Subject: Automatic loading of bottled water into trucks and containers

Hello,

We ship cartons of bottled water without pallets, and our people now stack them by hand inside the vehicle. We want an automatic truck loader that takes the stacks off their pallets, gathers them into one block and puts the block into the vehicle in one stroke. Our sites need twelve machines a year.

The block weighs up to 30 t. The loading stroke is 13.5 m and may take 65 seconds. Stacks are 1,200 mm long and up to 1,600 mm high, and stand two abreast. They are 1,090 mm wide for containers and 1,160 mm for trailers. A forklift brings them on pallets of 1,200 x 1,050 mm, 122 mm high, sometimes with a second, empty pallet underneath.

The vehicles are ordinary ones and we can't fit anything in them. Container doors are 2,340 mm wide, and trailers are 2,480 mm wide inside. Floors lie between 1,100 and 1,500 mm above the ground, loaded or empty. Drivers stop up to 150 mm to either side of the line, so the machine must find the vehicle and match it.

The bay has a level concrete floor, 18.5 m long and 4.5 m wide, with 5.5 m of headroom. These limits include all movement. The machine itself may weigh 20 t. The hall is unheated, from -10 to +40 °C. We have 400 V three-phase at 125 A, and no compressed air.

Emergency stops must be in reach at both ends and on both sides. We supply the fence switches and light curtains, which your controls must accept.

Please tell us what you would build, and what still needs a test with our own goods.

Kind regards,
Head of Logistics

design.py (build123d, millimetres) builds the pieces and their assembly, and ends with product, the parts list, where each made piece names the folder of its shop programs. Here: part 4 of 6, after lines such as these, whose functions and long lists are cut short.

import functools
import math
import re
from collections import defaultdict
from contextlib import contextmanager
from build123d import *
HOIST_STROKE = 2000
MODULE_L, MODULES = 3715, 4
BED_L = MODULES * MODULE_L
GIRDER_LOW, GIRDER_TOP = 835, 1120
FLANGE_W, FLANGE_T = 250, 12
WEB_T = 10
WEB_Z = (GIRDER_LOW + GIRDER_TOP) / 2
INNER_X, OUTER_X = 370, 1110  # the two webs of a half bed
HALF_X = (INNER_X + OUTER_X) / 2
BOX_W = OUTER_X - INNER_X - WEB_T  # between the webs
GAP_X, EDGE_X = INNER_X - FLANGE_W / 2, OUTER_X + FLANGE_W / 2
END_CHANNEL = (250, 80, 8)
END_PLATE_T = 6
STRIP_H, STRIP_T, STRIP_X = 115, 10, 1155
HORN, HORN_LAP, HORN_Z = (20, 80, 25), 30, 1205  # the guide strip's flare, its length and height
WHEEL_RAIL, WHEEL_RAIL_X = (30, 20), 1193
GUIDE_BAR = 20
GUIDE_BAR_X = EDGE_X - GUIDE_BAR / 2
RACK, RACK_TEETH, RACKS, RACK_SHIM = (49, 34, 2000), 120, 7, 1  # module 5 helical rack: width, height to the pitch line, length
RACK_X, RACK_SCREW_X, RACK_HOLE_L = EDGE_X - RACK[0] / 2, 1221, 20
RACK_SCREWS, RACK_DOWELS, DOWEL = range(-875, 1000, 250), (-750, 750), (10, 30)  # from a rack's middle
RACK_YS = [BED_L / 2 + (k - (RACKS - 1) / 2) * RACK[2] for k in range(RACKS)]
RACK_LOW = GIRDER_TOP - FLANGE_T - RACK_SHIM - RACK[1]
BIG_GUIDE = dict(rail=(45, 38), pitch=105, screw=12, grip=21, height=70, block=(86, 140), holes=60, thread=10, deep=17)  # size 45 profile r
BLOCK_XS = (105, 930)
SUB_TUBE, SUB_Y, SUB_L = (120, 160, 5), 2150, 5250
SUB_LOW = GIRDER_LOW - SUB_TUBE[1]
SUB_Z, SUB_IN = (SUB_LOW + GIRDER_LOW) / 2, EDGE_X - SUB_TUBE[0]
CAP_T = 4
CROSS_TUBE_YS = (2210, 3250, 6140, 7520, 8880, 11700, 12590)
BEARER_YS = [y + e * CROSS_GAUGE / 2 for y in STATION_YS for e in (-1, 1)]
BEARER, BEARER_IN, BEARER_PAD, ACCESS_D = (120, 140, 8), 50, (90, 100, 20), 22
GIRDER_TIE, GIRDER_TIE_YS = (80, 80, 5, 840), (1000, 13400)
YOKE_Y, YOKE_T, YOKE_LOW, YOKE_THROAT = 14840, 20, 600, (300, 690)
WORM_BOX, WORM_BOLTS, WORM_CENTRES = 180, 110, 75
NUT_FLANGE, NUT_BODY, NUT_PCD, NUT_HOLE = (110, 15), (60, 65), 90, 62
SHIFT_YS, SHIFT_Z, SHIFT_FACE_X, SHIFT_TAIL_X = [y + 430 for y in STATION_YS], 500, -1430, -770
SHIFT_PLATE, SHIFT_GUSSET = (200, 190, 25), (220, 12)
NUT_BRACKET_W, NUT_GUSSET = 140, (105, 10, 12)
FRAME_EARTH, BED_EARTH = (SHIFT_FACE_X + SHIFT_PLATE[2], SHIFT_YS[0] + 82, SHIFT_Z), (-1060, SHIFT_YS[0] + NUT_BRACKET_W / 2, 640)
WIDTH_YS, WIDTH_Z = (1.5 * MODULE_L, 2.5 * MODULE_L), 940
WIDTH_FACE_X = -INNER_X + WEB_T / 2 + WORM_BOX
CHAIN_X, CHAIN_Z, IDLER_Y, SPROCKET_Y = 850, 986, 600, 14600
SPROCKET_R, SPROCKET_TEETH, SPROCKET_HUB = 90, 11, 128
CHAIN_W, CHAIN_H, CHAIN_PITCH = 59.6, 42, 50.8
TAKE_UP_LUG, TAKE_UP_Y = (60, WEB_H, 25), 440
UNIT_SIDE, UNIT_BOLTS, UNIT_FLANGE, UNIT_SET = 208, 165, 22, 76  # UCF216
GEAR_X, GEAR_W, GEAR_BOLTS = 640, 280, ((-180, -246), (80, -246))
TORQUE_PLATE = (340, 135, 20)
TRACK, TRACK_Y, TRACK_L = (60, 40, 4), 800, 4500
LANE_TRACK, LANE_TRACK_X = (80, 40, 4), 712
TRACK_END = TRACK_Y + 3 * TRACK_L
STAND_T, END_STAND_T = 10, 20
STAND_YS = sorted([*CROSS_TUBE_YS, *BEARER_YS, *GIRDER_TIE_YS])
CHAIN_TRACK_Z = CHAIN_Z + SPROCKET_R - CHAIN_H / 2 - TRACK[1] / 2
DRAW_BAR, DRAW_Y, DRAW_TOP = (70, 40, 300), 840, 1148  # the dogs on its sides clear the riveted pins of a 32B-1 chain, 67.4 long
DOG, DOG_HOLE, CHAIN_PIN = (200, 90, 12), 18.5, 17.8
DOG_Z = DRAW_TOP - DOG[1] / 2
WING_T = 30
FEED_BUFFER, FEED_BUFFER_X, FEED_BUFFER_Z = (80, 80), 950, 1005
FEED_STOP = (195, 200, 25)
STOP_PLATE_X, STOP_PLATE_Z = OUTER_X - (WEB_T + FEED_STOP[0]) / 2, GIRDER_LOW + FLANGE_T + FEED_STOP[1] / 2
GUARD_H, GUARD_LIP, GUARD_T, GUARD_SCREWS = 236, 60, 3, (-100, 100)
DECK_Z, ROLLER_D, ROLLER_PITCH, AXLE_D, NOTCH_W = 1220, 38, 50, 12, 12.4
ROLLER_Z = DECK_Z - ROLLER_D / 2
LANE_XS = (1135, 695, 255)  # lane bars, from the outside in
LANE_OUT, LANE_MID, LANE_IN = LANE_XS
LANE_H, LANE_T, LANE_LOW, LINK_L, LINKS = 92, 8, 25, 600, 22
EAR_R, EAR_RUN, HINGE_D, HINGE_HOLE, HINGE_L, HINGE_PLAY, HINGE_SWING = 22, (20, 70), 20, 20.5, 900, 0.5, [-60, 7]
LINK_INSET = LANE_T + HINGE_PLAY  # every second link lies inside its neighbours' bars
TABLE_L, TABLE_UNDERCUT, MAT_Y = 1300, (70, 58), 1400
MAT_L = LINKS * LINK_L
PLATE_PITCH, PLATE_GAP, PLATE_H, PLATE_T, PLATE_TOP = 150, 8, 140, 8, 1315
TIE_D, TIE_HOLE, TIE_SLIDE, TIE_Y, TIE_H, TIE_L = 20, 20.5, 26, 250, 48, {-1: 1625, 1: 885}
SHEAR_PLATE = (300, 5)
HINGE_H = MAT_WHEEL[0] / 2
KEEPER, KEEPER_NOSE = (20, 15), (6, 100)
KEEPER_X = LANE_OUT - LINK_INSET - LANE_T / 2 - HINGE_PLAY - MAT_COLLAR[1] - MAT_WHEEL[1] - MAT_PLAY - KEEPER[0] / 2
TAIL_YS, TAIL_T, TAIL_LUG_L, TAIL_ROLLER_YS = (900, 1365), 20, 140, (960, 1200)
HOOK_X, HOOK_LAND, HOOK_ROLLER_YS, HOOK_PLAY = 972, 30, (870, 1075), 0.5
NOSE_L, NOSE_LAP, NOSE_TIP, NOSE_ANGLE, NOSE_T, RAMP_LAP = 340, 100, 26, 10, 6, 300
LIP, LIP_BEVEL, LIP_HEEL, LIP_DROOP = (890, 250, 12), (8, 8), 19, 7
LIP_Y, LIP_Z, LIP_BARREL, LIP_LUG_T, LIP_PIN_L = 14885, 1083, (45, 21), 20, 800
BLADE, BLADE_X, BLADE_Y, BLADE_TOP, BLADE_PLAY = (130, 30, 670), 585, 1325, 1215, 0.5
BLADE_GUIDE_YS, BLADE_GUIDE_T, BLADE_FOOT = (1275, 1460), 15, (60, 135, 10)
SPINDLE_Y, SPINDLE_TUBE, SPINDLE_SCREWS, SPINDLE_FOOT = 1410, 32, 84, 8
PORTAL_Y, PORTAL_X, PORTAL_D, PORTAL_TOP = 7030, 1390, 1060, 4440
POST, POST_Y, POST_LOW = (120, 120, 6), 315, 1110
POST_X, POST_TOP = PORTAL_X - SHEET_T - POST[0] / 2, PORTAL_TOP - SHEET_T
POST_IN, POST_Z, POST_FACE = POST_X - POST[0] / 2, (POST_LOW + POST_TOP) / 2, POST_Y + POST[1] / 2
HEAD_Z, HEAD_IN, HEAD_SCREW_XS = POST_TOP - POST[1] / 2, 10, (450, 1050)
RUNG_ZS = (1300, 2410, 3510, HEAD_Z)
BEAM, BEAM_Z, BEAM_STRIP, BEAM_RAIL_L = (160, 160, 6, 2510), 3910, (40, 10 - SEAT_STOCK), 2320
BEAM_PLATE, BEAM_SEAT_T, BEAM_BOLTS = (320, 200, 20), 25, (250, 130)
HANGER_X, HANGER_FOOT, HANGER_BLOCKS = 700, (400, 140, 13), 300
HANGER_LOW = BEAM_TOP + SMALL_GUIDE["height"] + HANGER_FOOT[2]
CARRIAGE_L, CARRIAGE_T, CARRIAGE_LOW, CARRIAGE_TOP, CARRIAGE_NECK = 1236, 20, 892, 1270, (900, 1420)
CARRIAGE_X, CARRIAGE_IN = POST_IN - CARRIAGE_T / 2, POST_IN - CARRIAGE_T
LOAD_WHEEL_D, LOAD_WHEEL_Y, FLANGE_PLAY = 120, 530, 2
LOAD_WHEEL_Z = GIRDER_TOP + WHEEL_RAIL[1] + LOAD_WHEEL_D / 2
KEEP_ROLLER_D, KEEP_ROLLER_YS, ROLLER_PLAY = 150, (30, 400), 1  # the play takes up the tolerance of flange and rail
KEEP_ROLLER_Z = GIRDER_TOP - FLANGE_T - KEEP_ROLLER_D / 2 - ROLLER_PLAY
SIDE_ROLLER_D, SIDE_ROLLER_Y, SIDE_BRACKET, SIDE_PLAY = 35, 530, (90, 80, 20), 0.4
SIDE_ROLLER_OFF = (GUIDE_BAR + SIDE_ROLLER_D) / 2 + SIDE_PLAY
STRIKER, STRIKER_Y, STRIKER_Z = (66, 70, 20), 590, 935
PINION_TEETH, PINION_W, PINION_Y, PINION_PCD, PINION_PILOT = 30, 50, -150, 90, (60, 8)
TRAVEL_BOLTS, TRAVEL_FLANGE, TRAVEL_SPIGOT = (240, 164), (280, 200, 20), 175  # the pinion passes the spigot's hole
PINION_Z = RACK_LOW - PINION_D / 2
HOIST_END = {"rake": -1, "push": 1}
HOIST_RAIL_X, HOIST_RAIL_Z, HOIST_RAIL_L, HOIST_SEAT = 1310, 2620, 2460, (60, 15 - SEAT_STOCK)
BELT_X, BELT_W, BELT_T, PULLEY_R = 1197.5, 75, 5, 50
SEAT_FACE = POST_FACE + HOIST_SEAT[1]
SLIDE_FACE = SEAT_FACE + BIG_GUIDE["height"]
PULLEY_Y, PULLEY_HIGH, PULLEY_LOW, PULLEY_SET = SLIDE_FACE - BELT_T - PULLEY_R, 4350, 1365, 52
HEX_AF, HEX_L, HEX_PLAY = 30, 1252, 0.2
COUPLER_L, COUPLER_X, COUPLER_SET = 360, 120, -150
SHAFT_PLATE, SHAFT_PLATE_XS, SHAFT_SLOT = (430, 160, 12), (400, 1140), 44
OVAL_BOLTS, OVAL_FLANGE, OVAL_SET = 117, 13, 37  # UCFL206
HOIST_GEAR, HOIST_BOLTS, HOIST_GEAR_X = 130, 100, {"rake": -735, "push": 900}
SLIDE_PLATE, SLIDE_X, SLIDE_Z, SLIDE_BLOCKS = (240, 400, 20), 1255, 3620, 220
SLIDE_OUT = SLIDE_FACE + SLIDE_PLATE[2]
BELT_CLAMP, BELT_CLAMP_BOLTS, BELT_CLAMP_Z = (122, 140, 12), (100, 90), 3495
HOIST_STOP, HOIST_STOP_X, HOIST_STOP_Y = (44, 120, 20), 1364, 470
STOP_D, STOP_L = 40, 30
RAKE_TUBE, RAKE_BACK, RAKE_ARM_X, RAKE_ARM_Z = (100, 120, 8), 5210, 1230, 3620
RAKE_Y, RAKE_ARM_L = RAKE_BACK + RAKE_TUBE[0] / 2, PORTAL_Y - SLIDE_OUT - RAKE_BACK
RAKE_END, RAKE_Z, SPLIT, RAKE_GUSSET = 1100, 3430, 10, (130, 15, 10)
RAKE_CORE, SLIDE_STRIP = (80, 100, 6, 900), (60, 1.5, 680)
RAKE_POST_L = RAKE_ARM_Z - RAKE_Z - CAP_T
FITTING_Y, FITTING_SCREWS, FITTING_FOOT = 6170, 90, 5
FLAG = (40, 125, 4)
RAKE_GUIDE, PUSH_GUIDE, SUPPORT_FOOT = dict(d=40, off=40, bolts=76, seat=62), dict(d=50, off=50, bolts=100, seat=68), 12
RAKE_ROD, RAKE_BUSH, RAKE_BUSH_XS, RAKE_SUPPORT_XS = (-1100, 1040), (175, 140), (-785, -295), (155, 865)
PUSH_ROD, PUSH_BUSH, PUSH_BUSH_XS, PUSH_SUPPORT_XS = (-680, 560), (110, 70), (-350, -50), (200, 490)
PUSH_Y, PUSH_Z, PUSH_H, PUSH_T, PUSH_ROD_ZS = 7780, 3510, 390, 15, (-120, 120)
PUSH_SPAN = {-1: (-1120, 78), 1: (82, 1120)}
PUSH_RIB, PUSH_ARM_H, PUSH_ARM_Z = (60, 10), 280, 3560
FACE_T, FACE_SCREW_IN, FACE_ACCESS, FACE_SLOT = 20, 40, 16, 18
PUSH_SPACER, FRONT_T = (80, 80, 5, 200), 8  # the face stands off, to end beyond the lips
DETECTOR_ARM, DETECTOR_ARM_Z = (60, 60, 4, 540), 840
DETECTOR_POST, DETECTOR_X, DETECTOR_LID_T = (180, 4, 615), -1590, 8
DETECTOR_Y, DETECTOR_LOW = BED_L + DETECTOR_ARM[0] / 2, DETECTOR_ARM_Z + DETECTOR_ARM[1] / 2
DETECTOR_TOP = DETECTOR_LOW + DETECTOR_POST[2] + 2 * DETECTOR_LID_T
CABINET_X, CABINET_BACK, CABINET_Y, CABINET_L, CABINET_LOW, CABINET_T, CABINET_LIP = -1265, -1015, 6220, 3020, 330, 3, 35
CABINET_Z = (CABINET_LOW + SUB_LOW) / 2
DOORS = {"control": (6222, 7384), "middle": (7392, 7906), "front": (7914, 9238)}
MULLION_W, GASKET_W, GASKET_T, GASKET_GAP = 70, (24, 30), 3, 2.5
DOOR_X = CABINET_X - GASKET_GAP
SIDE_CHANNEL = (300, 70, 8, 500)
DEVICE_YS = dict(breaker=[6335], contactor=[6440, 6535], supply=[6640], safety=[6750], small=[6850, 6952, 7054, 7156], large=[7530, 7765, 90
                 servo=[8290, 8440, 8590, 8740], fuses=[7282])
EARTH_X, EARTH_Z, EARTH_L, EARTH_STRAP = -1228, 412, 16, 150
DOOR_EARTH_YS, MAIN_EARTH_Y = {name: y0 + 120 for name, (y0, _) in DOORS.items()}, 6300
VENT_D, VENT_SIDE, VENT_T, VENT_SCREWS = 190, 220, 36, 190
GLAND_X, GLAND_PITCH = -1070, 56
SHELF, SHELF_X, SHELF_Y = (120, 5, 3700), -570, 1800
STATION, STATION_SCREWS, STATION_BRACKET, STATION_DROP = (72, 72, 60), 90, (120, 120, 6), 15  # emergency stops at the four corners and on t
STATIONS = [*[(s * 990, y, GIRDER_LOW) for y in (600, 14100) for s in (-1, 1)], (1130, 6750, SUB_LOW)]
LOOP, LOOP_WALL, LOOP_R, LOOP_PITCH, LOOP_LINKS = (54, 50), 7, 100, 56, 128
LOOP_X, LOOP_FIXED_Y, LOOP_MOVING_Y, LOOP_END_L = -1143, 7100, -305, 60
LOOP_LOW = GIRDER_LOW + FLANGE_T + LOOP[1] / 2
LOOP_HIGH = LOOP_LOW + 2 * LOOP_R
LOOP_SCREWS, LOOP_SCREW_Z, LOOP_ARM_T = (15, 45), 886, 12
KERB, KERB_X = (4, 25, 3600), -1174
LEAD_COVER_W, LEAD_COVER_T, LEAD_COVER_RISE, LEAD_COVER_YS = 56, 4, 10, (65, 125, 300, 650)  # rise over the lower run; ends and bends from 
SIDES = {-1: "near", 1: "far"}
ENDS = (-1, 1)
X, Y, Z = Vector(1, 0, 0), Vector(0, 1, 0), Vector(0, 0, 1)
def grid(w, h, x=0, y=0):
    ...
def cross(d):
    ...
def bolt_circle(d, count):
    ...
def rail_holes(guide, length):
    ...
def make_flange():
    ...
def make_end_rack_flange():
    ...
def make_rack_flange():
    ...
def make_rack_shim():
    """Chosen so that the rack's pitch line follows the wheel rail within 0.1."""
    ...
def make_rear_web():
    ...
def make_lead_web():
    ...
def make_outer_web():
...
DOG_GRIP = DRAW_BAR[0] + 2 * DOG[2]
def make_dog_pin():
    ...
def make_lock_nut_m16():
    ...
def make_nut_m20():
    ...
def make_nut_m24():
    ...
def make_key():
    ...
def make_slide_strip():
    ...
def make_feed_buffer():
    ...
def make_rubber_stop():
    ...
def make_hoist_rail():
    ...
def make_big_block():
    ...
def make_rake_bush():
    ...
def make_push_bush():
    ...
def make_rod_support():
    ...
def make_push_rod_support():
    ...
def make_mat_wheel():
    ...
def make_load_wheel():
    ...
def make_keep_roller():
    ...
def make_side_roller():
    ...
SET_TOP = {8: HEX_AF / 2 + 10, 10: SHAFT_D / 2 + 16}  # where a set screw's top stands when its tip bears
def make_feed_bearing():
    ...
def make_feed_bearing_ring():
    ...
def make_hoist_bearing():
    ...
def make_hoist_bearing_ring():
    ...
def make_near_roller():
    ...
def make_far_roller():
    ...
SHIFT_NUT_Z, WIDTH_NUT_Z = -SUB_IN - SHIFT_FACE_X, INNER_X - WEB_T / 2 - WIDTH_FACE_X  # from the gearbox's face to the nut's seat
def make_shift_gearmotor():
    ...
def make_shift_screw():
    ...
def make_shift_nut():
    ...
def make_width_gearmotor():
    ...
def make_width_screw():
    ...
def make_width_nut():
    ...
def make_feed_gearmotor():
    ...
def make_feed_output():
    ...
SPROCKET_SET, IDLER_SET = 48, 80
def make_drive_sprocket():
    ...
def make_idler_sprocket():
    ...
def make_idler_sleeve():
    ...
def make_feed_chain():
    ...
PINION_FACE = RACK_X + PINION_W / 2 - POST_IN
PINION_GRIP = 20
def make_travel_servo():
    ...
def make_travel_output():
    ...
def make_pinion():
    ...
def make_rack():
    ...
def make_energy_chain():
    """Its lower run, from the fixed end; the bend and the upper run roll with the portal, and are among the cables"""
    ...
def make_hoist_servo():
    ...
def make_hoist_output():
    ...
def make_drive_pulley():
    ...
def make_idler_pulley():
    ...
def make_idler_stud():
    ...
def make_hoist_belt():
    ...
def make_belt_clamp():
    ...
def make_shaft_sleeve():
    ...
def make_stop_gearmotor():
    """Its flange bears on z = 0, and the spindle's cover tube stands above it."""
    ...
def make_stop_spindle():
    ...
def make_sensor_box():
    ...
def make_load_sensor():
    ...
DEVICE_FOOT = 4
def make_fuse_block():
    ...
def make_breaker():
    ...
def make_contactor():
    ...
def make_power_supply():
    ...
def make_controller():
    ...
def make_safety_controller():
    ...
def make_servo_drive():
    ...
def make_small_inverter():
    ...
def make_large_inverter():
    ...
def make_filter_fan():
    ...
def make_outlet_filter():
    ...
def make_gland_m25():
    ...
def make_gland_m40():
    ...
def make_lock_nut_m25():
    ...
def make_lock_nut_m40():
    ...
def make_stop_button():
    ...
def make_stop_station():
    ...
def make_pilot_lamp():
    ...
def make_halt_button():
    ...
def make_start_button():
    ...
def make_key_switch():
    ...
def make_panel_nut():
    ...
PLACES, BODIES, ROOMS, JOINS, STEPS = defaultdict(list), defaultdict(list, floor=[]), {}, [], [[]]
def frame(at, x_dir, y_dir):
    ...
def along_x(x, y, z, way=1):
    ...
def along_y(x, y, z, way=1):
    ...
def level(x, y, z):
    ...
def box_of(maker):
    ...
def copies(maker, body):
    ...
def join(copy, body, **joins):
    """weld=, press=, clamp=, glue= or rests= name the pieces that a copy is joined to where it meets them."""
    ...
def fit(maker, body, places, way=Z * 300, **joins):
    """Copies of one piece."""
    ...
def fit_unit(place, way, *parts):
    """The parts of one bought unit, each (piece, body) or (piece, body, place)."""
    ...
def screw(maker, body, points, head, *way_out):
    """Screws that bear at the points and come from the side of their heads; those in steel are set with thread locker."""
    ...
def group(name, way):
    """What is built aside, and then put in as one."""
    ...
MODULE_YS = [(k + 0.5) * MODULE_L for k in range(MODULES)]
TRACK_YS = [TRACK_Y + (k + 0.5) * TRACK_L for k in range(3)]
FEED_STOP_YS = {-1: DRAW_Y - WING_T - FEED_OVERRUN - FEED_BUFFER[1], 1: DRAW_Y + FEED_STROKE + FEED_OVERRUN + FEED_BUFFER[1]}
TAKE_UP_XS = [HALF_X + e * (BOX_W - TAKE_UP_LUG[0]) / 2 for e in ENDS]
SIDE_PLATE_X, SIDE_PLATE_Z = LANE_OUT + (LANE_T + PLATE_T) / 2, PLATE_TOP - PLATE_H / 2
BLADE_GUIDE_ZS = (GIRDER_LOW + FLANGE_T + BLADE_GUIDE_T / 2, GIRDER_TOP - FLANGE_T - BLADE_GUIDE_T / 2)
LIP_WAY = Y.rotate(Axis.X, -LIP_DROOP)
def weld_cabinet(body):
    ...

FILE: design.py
def weld_detector_post(body):
    with group("detector post", Y * 300):
        fit(make_detector_arm, body, along_x(DETECTOR_ARM_X, DETECTOR_Y, DETECTOR_ARM_Z), weld=[make_flange, make_front_web])
        fit(make_detector_arm_cap, body, along_x(DETECTOR_ARM_X - (DETECTOR_ARM[3] + CAP_T) / 2, DETECTOR_Y, DETECTOR_ARM_Z), X * -50, weld=[make_detector_arm])
        fit(make_detector_base, body, level(DETECTOR_X, DETECTOR_Y, DETECTOR_LOW + DETECTOR_LID_T / 2), weld=[make_detector_arm])
        fit(make_detector_post, body, level(DETECTOR_X, DETECTOR_Y, (DETECTOR_LOW + DETECTOR_TOP) / 2), weld=[make_detector_base])
        fit(make_detector_lid, body, level(DETECTOR_X, DETECTOR_Y, DETECTOR_TOP - DETECTOR_LID_T / 2), weld=[make_detector_post])

def weld_half_bed(s, body):
    webs, flanges, members = [make_rear_web, make_lead_web, make_outer_web, make_inner_web, make_front_web], [make_flange, make_rack_flange, make_end_rack_flange], [make_cross_tube, make_bearer, make_girder_tie]
    tube_x, tie_x, tie_z = s * (EDGE_X + SUB_IN) / 2, s * (GAP_X + GIRDER_TIE[3] / 2), GIRDER_LOW - GIRDER_TIE[1] / 2
    fit(make_side_tube, body, [along_y(tube_x, SUB_Y + (k + 0.5) * SUB_L, SUB_Z) for k in range(2)], weld=[make_side_tube])
    fit(make_side_tube_cap, body, [along_y(tube_x, SUB_Y + SUB_L + e * (SUB_L + CAP_T / 2), SUB_Z) for e in ENDS], weld=[make_side_tube])
    fit(make_cross_tube, body, [along_x(s * (SUB_IN + GAP_X) / 2, y, SUB_Z) for y in CROSS_TUBE_YS], weld=[make_side_tube])
    bearer_z = GIRDER_LOW - BEARER[1] / 2
    fit(make_bearer, body, [along_x(s * (SUB_IN + BEARER_IN) / 2, y, bearer_z, s) for y in BEARER_YS], weld=[make_side_tube])
    fit(make_bearer_pad, body, [along_x(s * x, y, SUB_LOW + BEARER_PAD[2] / 2) for x in BLOCK_XS for y in BEARER_YS], Z * -100, weld=[make_bearer])
    fit(make_bearer_cap, body, [along_x(s * (BEARER_IN - CAP_T / 2), y, bearer_z) for y in BEARER_YS], weld=[make_bearer])
    fit(make_side_tube_cap, body, [along_x(s * (GAP_X - CAP_T / 2), y, SUB_Z) for y in CROSS_TUBE_YS], weld=[make_cross_tube])
    for x, middle in ((INNER_X, make_inner_web), (OUTER_X, make_outer_web)):
        fit(make_flange, body, [along_y(s * x, y, GIRDER_LOW + FLANGE_T / 2) for y in MODULE_YS], weld=[make_flange, make_side_tube, *members])
        for web, y in zip((make_rear_web, make_lead_web if s * x == -OUTER_X else middle, middle, make_front_web), MODULE_YS):
            fit(web, body, along_x(s * x, y, WEB_Z), weld=[make_flange, *webs])
        for k, y in enumerate(MODULE_YS):
            top = make_flange if x == INNER_X else make_end_rack_flange if k in (0, MODULES - 1) else make_rack_flange
            fit(top, body, Plane((s * x, y, GIRDER_TOP - FLANGE_T / 2), x_dir=X * s, z_dir=Y * math.copysign(1, y - BED_L / 2)), weld=[*flanges, *webs])
    fit(make_end_channel, body, frame((s * HALF_X, END_CHANNEL[0] / 2, GIRDER_LOW), Y, -Z), Z * -200, weld=flanges)
    fit(make_girder_tie, body, [along_x(tie_x, y, tie_z) for y in GIRDER_TIE_YS], Z * -200, weld=flanges)
    fit(make_girder_tie_cap, body, [along_x(tie_x + e * (GIRDER_TIE[3] + CAP_T) / 2, y, tie_z) for y in GIRDER_TIE_YS for e in ENDS], Z * -200, weld=[make_girder_tie])
    fit(make_end_yoke, body, along_y(0, YOKE_Y, 0, s), Z * -300, weld=flanges)
    fit(make_feed_stop, body, [along_y(s * STOP_PLATE_X, y + e * FEED_STOP[2] / 2, STOP_PLATE_Z, s) for e, y in FEED_STOP_YS.items()], [X * s * -150, Z * 200], weld=[*webs, *flanges])
    fit(make_take_up_lug, body, [along_y(s * x, TAKE_UP_Y + TAKE_UP_LUG[2] / 2, WEB_Z) for x in TAKE_UP_XS], Y * -500, weld=[*webs, *flanges])
    torque_y = SPROCKET_Y + (GEAR_BOLTS[0][0] + GEAR_BOLTS[1][0]) / 2
    fit(make_torque_plate, body, along_x(s * (GEAR_X - (GEAR_W + TORQUE_PLATE[2]) / 2), torque_y, GIRDER_LOW - TORQUE_PLATE[1] / 2), Z * -200, weld=flanges)
    fit(make_track, body, [along_y(s * CHAIN_X, y, GIRDER_LOW + TRACK[1] / 2) for y in TRACK_YS], weld=[make_track, *members])
    fit(make_track_stand, body, [along_y(0, y, 0, s) for y in STAND_YS], weld=members)
    fit(make_track, body, [along_y(s * CHAIN_X, y, CHAIN_TRACK_Z) for y in TRACK_YS], weld=[make_track, make_track_stand])
    caps = [along_y(s * CHAIN_X, y, z) for y in (TRACK_Y - CAP_T / 2, TRACK_END + CAP_T / 2) for z in (GIRDER_LOW + TRACK[1] / 2, CHAIN_TRACK_Z)]
    fit(make_track_cap, body, caps, weld=[make_track])
    fit(make_pallet_stop_guide, body, [frame((0, 0, z), X * s, Y) for z in BLADE_GUIDE_ZS], X * s * 130, weld=[make_rear_web, make_flange])
    x, z = s * LANE_TRACK_X, GIRDER_TOP - LANE_TRACK[1] / 2
    fit(make_lane_track, body, [along_y(x, y, z) for y in TRACK_YS], weld=[make_lane_track, make_track_stand, make_pallet_stop_guide])
    fit(make_table_track, body, along_y(x, (TRACK_Y + CAP_T) / 2, z), weld=[make_lane_track])
    fit(make_lane_track_cap, body, along_y(x, CAP_T / 2, z), weld=[make_table_track])
    fit(make_end_stand, body, along_y(0, TRACK_END + END_STAND_T / 2, 0, s), Y * 600, weld=[*webs, make_lane_track])
    fit(make_drive_deck, body, frame((0, 0, GIRDER_TOP - FLANGE_T / 2), X * s, Y), weld=[*flanges, make_end_stand])
    fit(make_guide_bar, body, [along_y(s * GUIDE_BAR_X, y, GIRDER_LOW + FLANGE_T + GUIDE_BAR / 2) for y in MODULE_YS], X * s * 100, weld=flanges)
    fit(make_wheel_rail, body, [along_y(s * WHEEL_RAIL_X, y, GIRDER_TOP + WHEEL_RAIL[1] / 2) for y in MODULE_YS], weld=flanges)
    fit(make_lip_lug, body, [along_x(s * HALF_X + e * (BOX_W / 2 + WEB_T + LIP_LUG_T / 2), LIP_Y, LIP_Z) for e in ENDS], Y * 200, weld=[make_front_web])
    brackets = [along_x(x, y, z - STATION_BRACKET[1] / 2) for x, y, z in STATIONS if s * x > 0]
    fit(make_station_bracket, body, brackets, Z * -200, weld=[make_flange, make_side_tube])
    if s < 0:
        kerbs = [along_y(KERB_X, BED_L / 2 + (k - (MODULES - 1) / 2) * KERB[2], GIRDER_LOW + FLANGE_T + KERB[1] / 2) for k in range(MODULES)]
        fit(make_chain_kerb, body, kerbs, [Z * 50, X * -150], weld=[make_flange])
        fit(make_lead_cover, body, along_x(-OUTER_X - (WEB_T + LEAD_COVER_W) / 2, LOOP_FIXED_Y, 0), [Z * 50, X * -150], weld=[make_lead_web, make_outer_web])
        fit(make_cable_shelf, body, [along_y(SHELF_X, SHELF_Y + (k + 0.5) * SHELF[2], GIRDER_LOW + SHELF[1] / 2) for k in range(3)], Z * 500, weld=members)
        fit(make_nut_bracket, body, [along_x(SHIFT_PLATE[2] / 2 - SUB_IN, y, SHIFT_Z) for y in SHIFT_YS], Z * -300, weld=[make_side_tube, make_flange])
        gussets = [along_y(SHIFT_PLATE[2] - SUB_IN, y + e * (NUT_BRACKET_W - NUT_GUSSET[2]) / 2, SHIFT_Z) for y in SHIFT_YS for e in ENDS]
        fit(make_nut_gusset, body, gussets, Z * -500, weld=[make_nut_bracket, make_flange])
        fit(make_earth_stud, body, along_y(*BED_EARTH, -1), Y * 50, weld=[make_nut_gusset])
        fit(make_end_plate, body, along_y(-HALF_X, -END_PLATE_T / 2, WEB_Z - END_CHANNEL[1] / 2), Y * -100, weld=[*webs, make_end_channel])
        fit(make_side_channel, body, frame((SIDE_CHANNEL[3] / 2 - EDGE_X, CROSS_TUBE_YS[2] - SIDE_CHANNEL[1] / 2, SUB_LOW - SIDE_CHANNEL[0] / 2), Z, Y), Z * -300, weld=[make_side_tube, make_cross_tube])
        weld_cabinet(body)
        weld_detector_post(body)
    fit(make_table_bar, body, [along_x(s * x, 0, GIRDER_TOP) for x in LANE_XS], weld=[*flanges, make_lane_track, make_table_track])
    fit(make_short_side_plate, body, [along_x(s * SIDE_PLATE_X, (TABLE_L + e * (TABLE_L - ROLLER_PITCH)) / 2, SIDE_PLATE_Z) for e in ENDS], weld=[make_table_bar])
    fit(make_side_plate, body, [along_x(s * SIDE_PLATE_X, ROLLER_PITCH + (k + 0.5) * PLATE_PITCH, SIDE_PLATE_Z) for k in range(TABLE_L // PLATE_PITCH)], weld=[make_table_bar])
    keeper_end, z = BED_L - KEEPER_NOSE[1], GIRDER_TOP + KEEPER[1] / 2
    fit(make_keeper_bar, body, [along_y(s * KEEPER_X, (k + 0.5) * keeper_end / MODULES, z) for k in range(MODULES)], weld=flanges)
    fit(make_keeper_nose, body, level(s * KEEPER_X, keeper_end, z), weld=flanges)
    for strip, ys in ((make_rear_guide_strip, MODULE_YS[:1]), (make_guide_strip, MODULE_YS[1:])):
        fit(strip, body, [along_x(s * STRIP_X, y, GIRDER_TOP + STRIP_H / 2) for y in ys], weld=flanges)
    fit(make_strip_horn, body, frame((s * (STRIP_X - STRIP_T / 2), BED_L, HORN_Z), X * s, Y), weld=[make_guide_strip])


def fit_feed_drive(s, side):
    body, shaft = f"{side} bed", f"{side} drive shaft"

    def on_shaft(x, way=s):
        return along_x(s * x, SPROCKET_Y, CHAIN_Z, way)

    with group(shaft, Y * 1400):
        fit(make_drive_shaft, shaft, on_shaft(HALF_X))
        fit(make_key, shaft, [on_shaft(GEAR_X), on_shaft(CHAIN_X)], Y * s * 30)
        fit(make_drive_sprocket, shaft, on_shaft(CHAIN_X), X * s * 350)
        fit_unit(on_shaft(GEAR_X), X * s * -450, (make_feed_gearmotor, body, on_shaft(GEAR_X, 1)), (make_feed_output, shaft))
        for e in ENDS:
            fit_unit(on_shaft(HALF_X + e * BOX_W / 2, -e * s), X * s * e * 120, (make_feed_bearing, body), (make_feed_bearing_ring, shaft))
        screw(make_set_screw_m10, shaft, [(s * x, SPROCKET_Y, CHAIN_Z + SET_TOP[10]) for x in (CHAIN_X + SPROCKET_SET, *[HALF_X + e * (BOX_W / 2 - UNIT_SET) for e in ENDS])], Z)
    for e in ENDS:
        pattern = grid(UNIT_BOLTS, UNIT_BOLTS, SPROCKET_Y, CHAIN_Z)
        screw(make_bolt_m20x60, body, [(s * HALF_X + e * (BOX_W / 2 + WEB_T), y, z) for y, z in pattern], X * e, X * e * 150, Z * 600)
        fit(make_nut_m20, body, [along_x(s * HALF_X + e * (BOX_W / 2 - UNIT_FLANGE), y, z, -e) for y, z in pattern], [X * e * -45, Y * 600])
    screw(make_bolt_m16x40, body, [(s * (GEAR_X - GEAR_W / 2 - TORQUE_PLATE[2]), SPROCKET_Y + u, CHAIN_Z + v) for u, v in GEAR_BOLTS], X * -s)
    fit_unit(along_x(s * CHAIN_X, IDLER_Y, CHAIN_Z, s), Z * 400, (make_idler_sleeve, body), (make_idler_sprocket, f"{side} idler"))
    fit(make_idler_axle, body, along_x(s * HALF_X, IDLER_Y, CHAIN_Z), X * s * 900)
    screw(make_set_screw_m10, body, [(s * (CHAIN_X + IDLER_SET), IDLER_Y, CHAIN_Z + SET_TOP[10])], Z)
    for e, x in zip(ENDS, TAKE_UP_XS):
        fit(make_nut_m20, body, along_y(s * x, TAKE_UP_Y + TAKE_UP_LUG[2], CHAIN_Z, -1), [X * s * e * -150, Z * 400])
        screw(make_bolt_m20x180, body, [(s * x, TAKE_UP_Y, CHAIN_Z)], -Y, X * s * e * -150, Z * 400)
    for e, y in FEED_STOP_YS.items():
        screw(make_feed_buffer, body, [(s * FEED_BUFFER_X, y, FEED_BUFFER_Z)], Y * -e)
    fit(make_sprocket_guard, body, level(s * HALF_X, BED_L - GUARD_LIP, WEB_Z), Y * 100)
    for e in ENDS:
        screw(make_screw_m6x10, body, [(s * HALF_X + e * (BOX_W / 2 - GUARD_T), BED_L - GUARD_LIP / 2, WEB_Z + z) for z in GUARD_SCREWS], X * -e)


def fit_cabinet(body):
    wall, face = CABINET_BACK - CABINET_T, DOOR_X - CABINET_T
    for d, ys, z, outward in GLANDS:
        screw(make_gland_m25 if d == 25 else make_gland_m40, body, [(GLAND_X, y, z) for y in ys], outward, X * 140, Z * -600)
        fit(make_lock_nut_m25 if d == 25 else make_lock_nut_m40, body, [Plane((GLAND_X, y, z), z_dir=-outward).offset(CABINET_T) for y in ys], [outward * -60, X * -400])
    for e, maker in zip(ENDS, (make_outlet_filter, make_filter_fan)):
        x, y = (CABINET_X + CABINET_BACK) / 2, CABINET_Y + (1 + e) * CABINET_L / 2
        fit(maker, body, along_y(x, y + e * CABINET_T, CABINET_Z, -e), X * -300)
        screw(make_screw_m6x16, body, [(u, y, v) for u, v in grid(VENT_SCREWS, VENT_SCREWS, x, CABINET_Z)], Y * -e, Y * -e * MULLION_W, X * -400)
    makers = dict(fuses=make_fuse_block, breaker=make_breaker, contactor=make_contactor, supply=make_power_supply, safety=make_safety_controller,
                  small=make_small_inverter, large=make_large_inverter, plc=make_controller, servo=make_servo_drive)
    for name, maker in makers.items():
        for y in DEVICE_YS[name]:
            gap = min((y - v for v in MULLION_YS), key=abs)
            aside = box_of(maker)[1][0] + MULLION_W / 2 + CABINET_T - abs(gap)  # a device that stands behind a mullion goes in beside it
            fit(maker, body, along_x(wall, y, DEVICE_SPANS[y][0], -1), [X * -70, Y * math.copysign(aside, gap), X * -330] if aside > 0 else X * -400)
    screw(make_cabinet_screw, body, [(wall - DEVICE_FOOT, y, z) for y, z in DEVICE_SCREWS], -X)
    doors = ((make_control_door, make_control_gasket), (make_middle_door, make_middle_gasket), (make_front_door, make_front_gasket))
    for (sheet, seal), (name, ys) in zip(doors, DOORS.items()):
        with group(f"{name} door", X * -100):
            fit(sheet, body, along_x(DOOR_X - CABINET_T / 2, sum(ys) / 2, CABINET_Z))
            fit(make_earth_stud, body, along_x(DOOR_X, DOOR_EARTH_YS[name], EARTH_Z), X * 50, weld=[sheet])
            fit(seal, body, along_x(DOOR_X + GASKET_T / 2, sum(ys) / 2, CABINET_Z), X * 50, glue=[sheet])
            if name == "control":
                for maker, (y, z) in zip((make_stop_button, make_pilot_lamp, make_halt_button, make_start_button, make_key_switch), BUTTONS):
                    screw(maker, body, [(face, y, z)], -X)
                fit(make_panel_nut, body, [along_x(DOOR_X, y, z) for y, z in BUTTONS], X * 60)
    screw(make_door_screw, body, [(face, y, z) for name in DOORS for y, z in door_screws(name)], -X)


def fit_racks(s, body):
    """Each is set to the one before it with a mating gauge, and then reamed for its dowels."""
    x, under = s * RACK_SCREW_X, GIRDER_TOP - FLANGE_T
    fit(make_rack_shim, body, [frame((s * RACK_X, y, under - RACK_SHIM / 2), X * s, Y) for y in RACK_YS], X * s * 120)
    fit(make_rack, body, [along_y(s * RACK_X, y, RACK_LOW + RACK[1] / 2, s) for y in RACK_YS], X * s * 120)
    screw(make_screw_m10x30, body, [(x, y + v, GIRDER_TOP) for y in RACK_YS for v in RACK_SCREWS], Z)
    fit(make_dowel, body, [level(x, y + v, GIRDER_TOP - DOWEL[1]) for y in RACK_YS for v in RACK_DOWELS], Z * 50, press=[make_rack_flange, make_end_rack_flange])


def fit_lip(s, side):
    body = f"{side} lip"
    with group(body, Z * 200):
        fit(make_lip, body, frame(Vector(s * LANE_MID, LIP_Y, LIP_Z) + LIP_WAY * (LIP[1] / 2 - LIP_HEEL), X, LIP_WAY).offset((LIP_BARREL[0] + LIP[2]) / 2))
        fit(make_lip_barrel, body, along_x(s * HALF_X, LIP_Y, LIP_Z), Z * -100, weld=[make_lip])
    fit(make_lip_pin, f"{side} bed", along_x(s * HALF_X, LIP_Y, LIP_Z), X * -s * LIP_PIN_L, weld=[make_lip_lug])


def fit_pallet_stop(s, side):
    bed, body, x, seat = f"{side} bed", f"{side} pallet stop", s * BLADE_X, GIRDER_LOW + FLANGE_T
    fit_unit(level(x, SPINDLE_Y, seat), Z * -400, (make_stop_gearmotor, bed), (make_stop_spindle, body))
    screw(make_screw_m6x20, bed, [(x + e * SPINDLE_SCREWS / 2, SPINDLE_Y, seat - SPINDLE_FOOT) for e in ENDS], -Z)
    with group(body, Z * -BLADE[2]):
        fit(make_pallet_stop, body, level(x, BLADE_Y, BLADE_TOP - BLADE[2] / 2))
        fit(make_pallet_stop_foot, body, level(x, (BLADE_Y + SPINDLE_Y) / 2, BLADE_TOP - BLADE[2] - BLADE_FOOT[2] / 2), Z * -50, weld=[make_pallet_stop])
    screw(make_screw_m8x20, body, [(x, SPINDLE_Y, BLADE_TOP - BLADE[2] - BLADE_FOOT[2])], -Z)


def fit_stations(s, body):
    for x, y, z in [p for p in STATIONS if s * p[0] > 0]:
        x, z = x + s * STATION_BRACKET[2] / 2, z - STATION_BRACKET[1] / 2 - STATION_DROP
        fit(make_stop_station, body, Plane((x, y, z), x_dir=-Z, z_dir=X * s), X * s * 300)
        screw(make_screw_m6x12, body, [(x + s * FITTING_FOOT, y + e * STATION_SCREWS / 2, z) for e in ENDS], X * s)


def fit_width_drives(body):
    for k, y in enumerate(WIDTH_YS, 1):
        nut = (make_width_nut, "far bed", along_x(WIDTH_FACE_X + WIDTH_NUT_Z, y, WIDTH_Z))
        fit_unit(along_x(WIDTH_FACE_X, y, WIDTH_Z), [X * 150, Z * -700], (make_width_gearmotor, body), (make_width_screw, f"width screw {k}"), nut)
        screw(make_bolt_m10x25, body, [(-INNER_X - WEB_T / 2, u, v) for u, v in grid(WORM_BOLTS, WORM_BOLTS, y, WIDTH_Z)], -X, X * -150, Z * 600)


def fit_half_bed(s, side):
    body = f"{side} bed"
    with group(body, Z * 600 if s < 0 else [X * 450, Z * 800]):
        weld_half_bed(s, body)
        fit_feed_drive(s, side)
        fit_racks(s, body)
        fit_lip(s, side)
        fit_pallet_stop(s, side)
        fit_stations(s, body)
        if s < 0:
            fit_cabinet(body)
            fit_width_drives(body)
            fit(make_energy_chain, body, along_y(LOOP_X, LOOP_FIXED_Y, LOOP_LOW), [Z * 50, X * -200])
            screw(make_screw_m6x16, body, [(-OUTER_X - WEB_T / 2 - LOOP_WALL - 1, LOOP_FIXED_Y + y, LOOP_SCREW_Z) for y in LOOP_SCREWS], -X)
    seats = [(u, v, SUB_LOW + BEARER_PAD[2] + BEARER[2]) for x in BLOCK_XS for y in BEARER_YS for u, v in grid(BIG_GUIDE["holes"], BIG_GUIDE["holes"], s * x, y)]
    screw(make_screw_m10x40, body, seats, Z)


def fit_beds():
    fit_half_bed(-1, "near")
    for k, y in enumerate(SHIFT_YS, 1):
        nut = (make_shift_nut, "near bed", along_x(-SUB_IN, y, SHIFT_Z))
        fit_unit(along_x(SHIFT_FACE_X, y, SHIFT_Z), X * -900, (make_shift_gearmotor, "lift frame"), (make_shift_screw, f"shift screw {k}"), nut)
        screw(make_bolt_m10x40, "lift frame", [(SHIFT_FACE_X + SHIFT_PLATE[2], u, v) for u, v in grid(WORM_BOLTS, WORM_BOLTS, y, SHIFT_Z)], X)
        screw(make_bolt_m10x30, "near bed", [(-SUB_IN - NUT_FLANGE[1], y + u, SHIFT_Z + v) for u, v in cross(NUT_PCD)], -X, (Y - Z) * 200, X * -800)
    fit_half_bed(1, "far")
    screw(make_bolt_m10x25, "far bed", [(WIDTH_FACE_X + WIDTH_NUT_Z - NUT_FLANGE[1], y + u, WIDTH_Z + v) for y in WIDTH_YS for u, v in cross(NUT_PCD)], -X, X * -250, (Y + Z) * 100, Z * 500)


def link_of(s, k):
    return f"{SIDES[s]} link {k + 1}"


def inset(k):
    return LINK_INSET * (k % 2)


def weld_tail_car(s, body):
    z = DRAW_TOP + TAIL_T / 2
    fit(make_tail_plate, body, frame((0, 0, z), X * s, Y))
    fit(make_tail_lug, body, [frame((s * (x - LINK_INSET), MAT_Y, GIRDER_TOP + HINGE_H), Z, Y) for x in (LANE_OUT, LANE_MID)], weld=[make_tail_plate])
    fit(make_draw_bar, body, along_y(s * CHAIN_X, DRAW_Y + DRAW_BAR[2] / 2, DRAW_TOP - DRAW_BAR[1] / 2), Z * -200, weld=[make_tail_plate])
    fit(make_chain_dog, body, [along_x(s * CHAIN_X + e * (DRAW_BAR[0] + DOG[2]) / 2, DRAW_Y + DOG[0] / 2, DOG_Z) for e in ENDS], Z * -200, weld=[make_draw_bar, make_tail_plate])
    fit(make_stop_wing, body, along_y(s * CHAIN_X, DRAW_Y - WING_T / 2, 0, s), weld=[make_draw_bar, make_chain_dog])
    fit(make_tail_hook, body, along_x(s * HOOK_X, 0, 0), Z * -200, weld=[make_tail_plate])
    screw(make_side_roller, body, [(s * x, y, DRAW_TOP) for x, y in TAIL_ROLLERS], -Z)
    screw(make_side_roller, body, [(s * (HOOK_X + SIDE_BRACKET[2] / 2), *HOOK_ROLLERS[0])], X * s)
    pins = [(DRAW_Y + DOG[0] / 2 + e * CHAIN_PITCH, CHAIN_Z + SPROCKET_R) for e in ENDS]
    screw(make_dog_pin, body, [(s * (CHAIN_X + DOG_GRIP / 2), y, z) for y, z in pins], X * s)
    fit(make_lock_nut_m16, body, [along_x(s * (CHAIN_X - DOG_GRIP / 2), y, z, -s) for y, z in pins], X * s * -50)


def weld_nose(s, body):
    down, ramp = Y.rotate(Axis.X, -NOSE_ANGLE), make_near_ramp if s < 0 else make_far_ramp

    def on_slope(x):
        return frame(Vector(x, MAT_Y + MAT_L + PLATE_GAP / 2, GIRDER_TOP + LANE_H) + down * RAMP_L / 2, X, down)

    fit(make_nose_rib, body, [along_x(s * (x - HINGE_PLAY), MAT_Y + MAT_L, GIRDER_TOP) for x in LANE_XS], Y * 200, weld=[make_lane_bar])
    fit(ramp, body, on_slope(sum(RAMP_SPAN[s]) / 2).offset(NOSE_T / 2), weld=[make_nose_rib])
    if s > 0:
        fit(make_ramp_lap, body, on_slope(RIB_IN - RAMP_LAP / 2).offset(-NOSE_T / 2 - HINGE_PLAY), X * -100, weld=[make_nose_rib])


def weld_link(s, k):
    """The far links have their bars turned end for end, so that each near tie meets a wide hole."""
    body, tie, y = link_of(s, k), make_near_tie if s < 0 else make_far_tie, MAT_Y + (k + 0.5) * LINK_L
    bars = [along_x(s * (x - inset(k)), y + s * LINK_L / 2, GIRDER_TOP, -s) for x in LANE_XS]
    fit(tie, body, along_x(s * (LANE_OUT - inset(k) + LANE_T / 4 - TIE_L[s] / 2), y + s * (LINK_L / 2 - TIE_Y), GIRDER_TOP + TIE_H - (TIE_HOLE - TIE_D) / 2))
    fit(make_lane_bar, body, bars, X * s * 1000, weld=[tie])
    plates = [along_x(s * (SIDE_PLATE_X - inset(k)), y + (j + 0.5) * PLATE_PITCH - LINK_L / 2, SIDE_PLATE_Z) for j in range(LINK_L // PLATE_PITCH)]
    fit(make_side_plate, body, plates, weld=[make_lane_bar])
    if k == 0:
        bays = [level(s * (a + b) / 2, y, GIRDER_TOP + LANE_LOW + 1.5 * SHEAR_PLATE[1]) for a, b in zip(LANE_XS, LANE_XS[1:])]
        fit(make_shear_plate, body, bays, Z * -100, weld=[make_lane_bar])
    if k == LINKS - 1:
        weld_nose(s, body)


def pin_links(s, k):
    """The axle at a link's rear end, or at the nose. Its wheels' collars shut it in; like the deck rollers, the wheels turn on their own bearings"""
    body, y, z = link_of(s, min(k, LINKS - 1)), MAT_Y + k * LINK_L, GIRDER_TOP + HINGE_H
    rib = HINGE_PLAY * (k == LINKS)
    seats = [(LANE_OUT - LINK_INSET, -1), (LANE_MID - rib, 1), (LANE_IN - rib, 1)]
    fit(make_mat_wheel, body, [along_x(s * (x + way * (LANE_T / 2 + HINGE_PLAY)), y, z, s * way) for x, way in seats], Z * -100)
    fit(make_link_axle, body, along_x(s * (LANE_MID - LINK_INSET / 2), y, z), X * s * HINGE_L, clamp=[make_mat_wheel])


def fit_mat(s, side):
    with group(f"{side} tail car", Z * 300):
        weld_tail_car(s, f"{side} mat")
    for k in range(LINKS):
        with group(link_of(s, k), Y * 200):
            weld_link(s, k)
        pin_links(s, k)
    pin_links(s, LINKS)


def drop_rollers(bodies, bar, start, length, x):
    for k in range(length // ROLLER_PITCH):
        places = [along_x(s * x, start + (k + 0.5) * ROLLER_PITCH, ROLLER_Z, -s) for s in SIDES]
        fit_unit(None, Z * 150, *zip((make_near_roller, make_far_roller), bodies, places))
        for body in bodies:
            join(BODIES[body][-1], body, rests=[bar])

def fit_deck():
    with group("chain plate", [Y * 100, Z * 400]):
        fit_mat(-1, "near")
        with group("far mat", X * 300):
            fit_mat(1, "far")
    for s, side in SIDES.items():
        screw(make_side_roller, f"{side} mat", [(s * (HOOK_X + SIDE_BRACKET[2] / 2), *HOOK_ROLLERS[1])], X * s, Z * -100, X * s * -100, Z * -500)
        fit(make_feed_chain, f"{side} bed", along_x(s * CHAIN_X, (IDLER_Y + SPROCKET_Y) / 2, CHAIN_Z), "threaded")  # its two ends close on the dog pins
    drop_rollers([f"{side} bed" for side in SIDES.values()], make_table_bar, 0, TABLE_L, LANE_OUT)
    for k in range(LINKS):
        drop_rollers([link_of(s, k) for s in SIDES], make_lane_bar, MAT_Y + k * LINK_L, LINK_L, LANE_OUT - inset(k))


HOIST_STOP_ZS = {1: SLIDE_Z + SLIDE_PLATE[1] / 2 + STOP_L, -1: SLIDE_Z - SLIDE_PLATE[1] / 2 - STOP_L - HOIST_STROKE}  # the faces that the rubber stops are screwed into


def gear_plate_x(name):
    return HOIST_GEAR_X[name] - HOIST_END[name] * (HOIST_GEAR + SHAFT_PLATE[2]) / 2


def weld_column(s, body):
    post = [make_post]
    fit(make_carriage_plate, body, along_x(s * CARRIAGE_X, PORTAL_Y, 0))
    fit(make_side_roller_bracket, body, [level(s * GUIDE_BAR_X, PORTAL_Y + e * SIDE_ROLLER_Y, CARRIAGE_LOW - SIDE_BRACKET[2] / 2) for e in ENDS], Z * -100, weld=[make_carriage_plate])
    fit(make_striker, body, [along_y(s * (CARRIAGE_IN - STRIKER[0] / 2), PORTAL_Y + e * (STRIKER_Y - STRIKER[2] / 2), STRIKER_Z) for e in ENDS], X * s * -100, weld=[make_carriage_plate])
    fit(make_post, body, [frame((s * POST_X, PORTAL_Y + e * POST_Y, POST_Z), X * s, Y * e) for e in ENDS], X * s * 200, weld=[make_carriage_plate])
    fit(make_rung, body, [along_y(s * POST_X, PORTAL_Y, z) for z in RUNG_ZS], X * s * 200, weld=post)
    fit(make_head_tube, body, along_x(s * (POST_IN + HEAD_IN) / 2, PORTAL_Y, HEAD_Z, s), weld=[make_rung])
    fit(make_head_tube_cap, body, along_x(s * (HEAD_IN - CAP_T / 2), PORTAL_Y, HEAD_Z), weld=[make_head_tube])
    for name, e in HOIST_END.items():
        xs = [s * x for x in SHAFT_PLATE_XS] + [gear_plate_x(name)] * (e == s)
        fit(make_shaft_plate, body, [along_x(x, PORTAL_Y + e * (POST[1] + SHAFT_PLATE[0]) / 2, PULLEY_HIGH, e) for x in xs], weld=[make_head_tube])
        fit(make_hoist_seat, body, frame((s * HOIST_RAIL_X, PORTAL_Y + e * (POST_FACE + SEAT_FACE) / 2, HOIST_RAIL_Z), X, Y * e), Y * e * 200, weld=post)
        lugs = [frame((s * HOIST_STOP_X, PORTAL_Y + e * (POST_FACE + HOIST_STOP[1] / 2), z + k * HOIST_STOP[2] / 2), X, Y * e) for k, z in HOIST_STOP_ZS.items()]
        fit(make_hoist_stop, body, lugs, Y * e * 200, weld=post)
    if s < 0:
        fit(make_beam_seat, body, along_x(-POST_IN - BEAM_SEAT_T / 2, PORTAL_Y, BEAM_Z), X * 200, weld=post)
        fit(make_chain_arm, body, level(LOOP_ARM_W / 2 - CARRIAGE_IN, PORTAL_Y + LOOP_MOVING_Y + LOOP_END_L / 2, LOOP_HIGH - (LOOP[1] + LOOP_ARM_T) / 2), X * 200, weld=[make_carriage_plate])
    else:
        fit(make_hanger, body, level(HANGER_X, PORTAL_Y, (POST_TOP - POST[1] + HANGER_LOW) / 2), Z * -200, weld=[make_head_tube])
        fit(make_hanger_foot, body, along_x(HANGER_X, PORTAL_Y, HANGER_LOW - HANGER_FOOT[2] / 2), Z * -200, weld=[make_hanger])


def fit_carriage(s, side):
    body, pinion, y = f"{side} column", f"{side} pinion", PORTAL_Y + PINION_Y
    place = frame((s * POST_IN, y, PINION_Z), Y, Z * s)
    fit_unit(place, X * s * 200, (make_travel_servo, body), (make_travel_output, pinion))
    screw(make_bolt_m12x40, body, [(s * (POST_IN + TRAVEL_FLANGE[2]), u, v) for u, v in grid(*TRAVEL_BOLTS, y, PINION_Z)], X * s)
    fit(make_pinion, pinion, place, X * s * -100)
    screw(make_screw_m12x35, pinion, [(s * (POST_IN + PINION_FACE - PINION_GRIP), y + u, PINION_Z + v) for u, v in bolt_circle(PINION_PCD, 8)], X * -s)
    screw(make_side_roller, body, [(u, v, CARRIAGE_LOW - SIDE_BRACKET[2]) for u, v in grid(2 * SIDE_ROLLER_OFF, 2 * SIDE_ROLLER_Y, s * GUIDE_BAR_X, PORTAL_Y)], -Z)
    screw(make_load_wheel, body, [(s * CARRIAGE_IN, PORTAL_Y + e * LOAD_WHEEL_Y, LOAD_WHEEL_Z) for e in ENDS], X * -s)
    fit(make_nut_m24, body, [along_x(s * POST_IN, PORTAL_Y + e * LOAD_WHEEL_Y, LOAD_WHEEL_Z, s) for e in ENDS], X * s * 250)
    screw(make_keep_roller, body, [(s * CARRIAGE_IN, PORTAL_Y + v, KEEP_ROLLER_Z) for v in KEEP_ROLLER_YS], X * -s)


def fit_hoist(s, side, name, e):
    """One column's share of a hoist: its rail and blocks, half of the cross shaft, and the idler."""
    body, shaft, y = f"{side} column", f"{side} {name} shaft", PORTAL_Y + e * PULLEY_Y

    def on_shaft(x, way=s):
        return along_x(x, y, PULLEY_HIGH, way)

    def on_post(z):
        return frame((s * HOIST_RAIL_X, PORTAL_Y + e * SEAT_FACE, z), X, Y * e)

    with group(f"{side} {name} guide", Y * e * 200):
        fit(make_hoist_rail, body, on_post(HOIST_RAIL_Z))
        for k in ENDS:
            fit(make_big_block, f"{side} {name}", on_post(SLIDE_Z + k * SLIDE_BLOCKS / 2), Z * 500)
    seats = [(s * HOIST_RAIL_X, PORTAL_Y + e * (SEAT_FACE + BIG_GUIDE["grip"]), HOIST_RAIL_Z + z) for z in rail_holes(BIG_GUIDE, HOIST_RAIL_L)]
    screw(make_screw_m12x35, body, [p for p in seats if p[2] < SLIDE_Z - SLIDE_BLOCKS], Y * e)
    screw(make_screw_m12x35, body, [p for p in seats if p[2] >= SLIDE_Z - SLIDE_BLOCKS], Y * e)
    STEPS[-1][-1]["aside"] = {c: list(Z * -3 * SLIDE_BLOCKS) for c in copies(make_big_block, f"{side} {name}")}  # the blocks are slid off the upper holes
    for k, z in HOIST_STOP_ZS.items():
        screw(make_rubber_stop, body, [(s * HOIST_STOP_X, PORTAL_Y + e * HOIST_STOP_Y, z)], Z * -k)
    seats = [x - SHAFT_PLATE[2] / 2 for x in SHAFT_PLATE_XS]
    with group(shaft, Z * 700):
        fit(make_hoist_shaft, shaft, on_shaft(s * (HEAD_IN + HEX_L / 2)))
        for x in seats:
            if e == s and x == seats[-1]:
                fit_unit(on_shaft(HOIST_GEAR_X[name]), X * s * 700, (make_hoist_servo, body), (make_hoist_output, shaft))
            fit_unit(on_shaft(s * x, -s), X * s * 1000, (make_hoist_bearing, body), (make_hoist_bearing_ring, shaft))
        fit(make_drive_pulley, shaft, on_shaft(s * BELT_X), X * s * 150)
        if s < 0:
            fit(make_shaft_sleeve, shaft, on_shaft(COUPLER_X, 1), X * 100)
        xs = [s * (BELT_X + PULLEY_SET), *[s * (x - OVAL_SET) for x in seats]] + [COUPLER_X + COUPLER_SET] * (s < 0)
        screw(make_set_screw_m8, shaft, [(x, y, PULLEY_HIGH + SET_TOP[8]) for x in xs], Z)
    screw(make_bolt_m12x25, body, [(s * (x - OVAL_FLANGE), y + k * OVAL_BOLTS / 2, PULLEY_HIGH) for x in seats for k in ENDS], X * -s)
    if e == s:
        screw(make_screw_m8x30, body, [(gear_plate_x(name) - s * SHAFT_PLATE[2] / 2, u, v) for u, v in grid(HOIST_BOLTS, HOIST_BOLTS, y, PULLEY_HIGH)], X * -s)
    fit_unit(along_x(s * BELT_X, y, PULLEY_LOW, s), X * s * -100, (make_idler_stud, body), (make_idler_pulley, f"{side} {name} idler"))
    fit(make_hoist_belt, body, frame((s * BELT_X, y, (PULLEY_HIGH + PULLEY_LOW) / 2), Z, Y), "threaded")


def weld_rake_half(s, body):
    arm_top, post_x = RAKE_ARM_Z + RAKE_TUBE[1] / 2, s * (RAKE_END - RAKE_TUBE[1] / 2)
    bar = make_near_rake_bar if s < 0 else make_far_rake_bar
    fit(make_slide_plate, body, along_y(s * SLIDE_X, PORTAL_Y - (SLIDE_FACE + SLIDE_OUT) / 2, SLIDE_Z, s))
    fit(make_rake_arm, body, along_y(s * RAKE_ARM_X, RAKE_BACK + RAKE_ARM_L / 2, RAKE_ARM_Z), Y * -100, weld=[make_slide_plate])
    gussets = [frame((s * RAKE_ARM_X, PORTAL_Y - SLIDE_OUT, RAKE_ARM_Z + k * RAKE_TUBE[1] / 2), -Y, Z * k) for k in ENDS]
    fit(make_arm_gusset, body, gussets, X * s * 200, weld=[make_slide_plate, make_rake_arm])
    fit(make_rake_cap, body, along_y(s * RAKE_ARM_X, RAKE_BACK - CAP_T / 2, RAKE_ARM_Z), Y * -100, weld=[make_rake_arm])
    fit(make_rake_stub, body, along_x(s * (RAKE_ARM_X - RAKE_TUBE[0] / 2 + RAKE_END) / 2, RAKE_Y, RAKE_ARM_Z), weld=[make_rake_arm])
    fit(make_rake_post, body, frame((post_x, RAKE_Y, arm_top - CAP_T - RAKE_POST_L / 2), Y, -X), weld=[make_rake_stub])
    fit(make_rake_cap, body, frame((post_x, RAKE_Y, arm_top - CAP_T / 2), Y, -X), weld=[make_rake_post])
    fit(bar, body, along_x(s * (RAKE_END + SPLIT) / 2, RAKE_Y, RAKE_Z), Z * -200, weld=[make_rake_post])
    fit(make_rake_cap, body, along_x(s * (RAKE_END + CAP_T / 2), RAKE_Y, RAKE_Z), X * s * 100, weld=[bar])
    if s < 0:
        fit(make_reflector_flag, body, along_y(-RAKE_ARM_X, RAKE_Y, arm_top + FLAG[1] / 2), weld=[make_rake_arm])
    else:
        fit(make_core_plate, body, along_x(SPLIT / 2, RAKE_Y, RAKE_Z), X * -100, weld=[bar])
        fit(make_rake_core, body, along_x(-RAKE_CORE[3] / 2, RAKE_Y, RAKE_Z), X * -100, weld=[make_core_plate])
        for k in ENDS:
            fit(make_slide_strip, body, frame((SLIDE_STRIP[2] / 2 - RAKE_CORE[3], RAKE_Y + k * (RAKE_CORE[0] + SLIDE_STRIP[1]) / 2, RAKE_Z), Z, Y), Y * k * 50, glue=[make_rake_core])
    fit(make_sensor_box if s < 0 else make_load_sensor, body, level(s * RAKE_ARM_X, FITTING_Y, arm_top))
    screw(make_screw_m6x12, body, [(s * RAKE_ARM_X, FITTING_Y + k * FITTING_SCREWS / 2, arm_top + FITTING_FOOT) for k in ENDS], Z)


def weld_push_half(s, body):
    sheet, rib = (make_near_push_plate, make_near_push_rib) if s < 0 else (make_far_push_plate, make_far_push_rib)
    front, face = (make_near_push_front, make_near_push_face) if s < 0 else (make_far_push_front, make_far_push_face)
    (x0, x1), x, y = PUSH_SPAN[s], sum(PUSH_SPAN[s]) / 2, PUSH_Y + PUSH_T + PUSH_SPACER[3]
    fit(make_push_slide_plate, body, along_y(s * SLIDE_X, PORTAL_Y + (SLIDE_FACE + SLIDE_OUT) / 2, SLIDE_Z, s))
    fit(make_push_arm, body, along_x(s * (PUSH_SPAN[1][1] + PUSH_T / 2), (PORTAL_Y + SLIDE_FACE + PUSH_Y + PUSH_T) / 2, PUSH_ARM_Z), X * s * -100, weld=[make_push_slide_plate])
    fit(sheet, body, along_y(x, PUSH_Y + PUSH_T / 2, PUSH_Z), Y * 100, weld=[make_push_arm])
    fit(rib, body, [along_x(x, PUSH_Y - PUSH_RIB[0] / 2, PUSH_Z + k * (PUSH_H - PUSH_RIB[1]) / 2) for k in ENDS], Y * -300, weld=[sheet])
    fit(make_push_spacer, body, [along_y(x + k * (x1 - x0) / 4, y - PUSH_SPACER[3] / 2, PUSH_Z) for k in ENDS], Y * 100, weld=[sheet])
    fit(front, body, along_y(x, y + FRONT_T / 2, PUSH_Z), Y * 100, weld=[make_push_spacer])
    fit(face, body, along_y(x, y + FRONT_T + FACE_T / 2, PUSH_Z), Y * 100)
    screw(make_screw_m8x25, body, [(u, y, PUSH_Z + v) for u, v in FACE_SCREWS[s]], -Y)


def fit_lifted_half(s, side, name, e):
    body = f"{side} {name}"
    y, z, zs, pattern = (RAKE_BACK, RAKE_Z, (0,), RAKE_SCREWS) if e < 0 else (PUSH_Y, PUSH_Z, PUSH_ROD_ZS, PUSH_SCREWS)
    guide, xs = {(-1, -1): (make_rake_bush, RAKE_BUSH_XS), (-1, 1): (make_rod_support, RAKE_SUPPORT_XS),
                 (1, -1): (make_push_bush, PUSH_BUSH_XS), (1, 1): (make_push_rod_support, PUSH_SUPPORT_XS)}[e, s]
    with group(body, Y * e * 400):
        (weld_rake_half if e < 0 else weld_push_half)(s, body)
        fit(guide, body, [along_y(x, y, z + v) for x in xs for v in zs], Y * -100)
        bolt, seat = (make_screw_m8x20, SUPPORT_FOOT) if s > 0 else (make_screw_m8x70, RAKE_GUIDE["seat"]) if e < 0 else (make_screw_m8x80, PUSH_GUIDE["seat"])
        screw(bolt, body, [(u, y - seat, z + v) for u, v in pattern[s]], -Y)
        if s == e == 1:
            fit(make_push_rod, body, [along_x(sum(PUSH_ROD) / 2, y - PUSH_GUIDE["off"], z + v) for v in zs], X * -500, clamp=[make_push_rod_support])
    screw(make_screw_m10x35, body, [(s * u, PORTAL_Y + e * SLIDE_OUT, v) for u, v in SLIDE_SCREWS], Y * e)
    fit(make_belt_clamp, body, along_y(s * BELT_X, PORTAL_Y + e * (SLIDE_FACE - BELT_T - BELT_CLAMP[2] / 2), BELT_CLAMP_Z), X * s * -200)
    screw(make_screw_m8x35, body, [(s * u, PORTAL_Y + e * SLIDE_OUT, v) for u, v in BELT_SCREWS], Y * e)
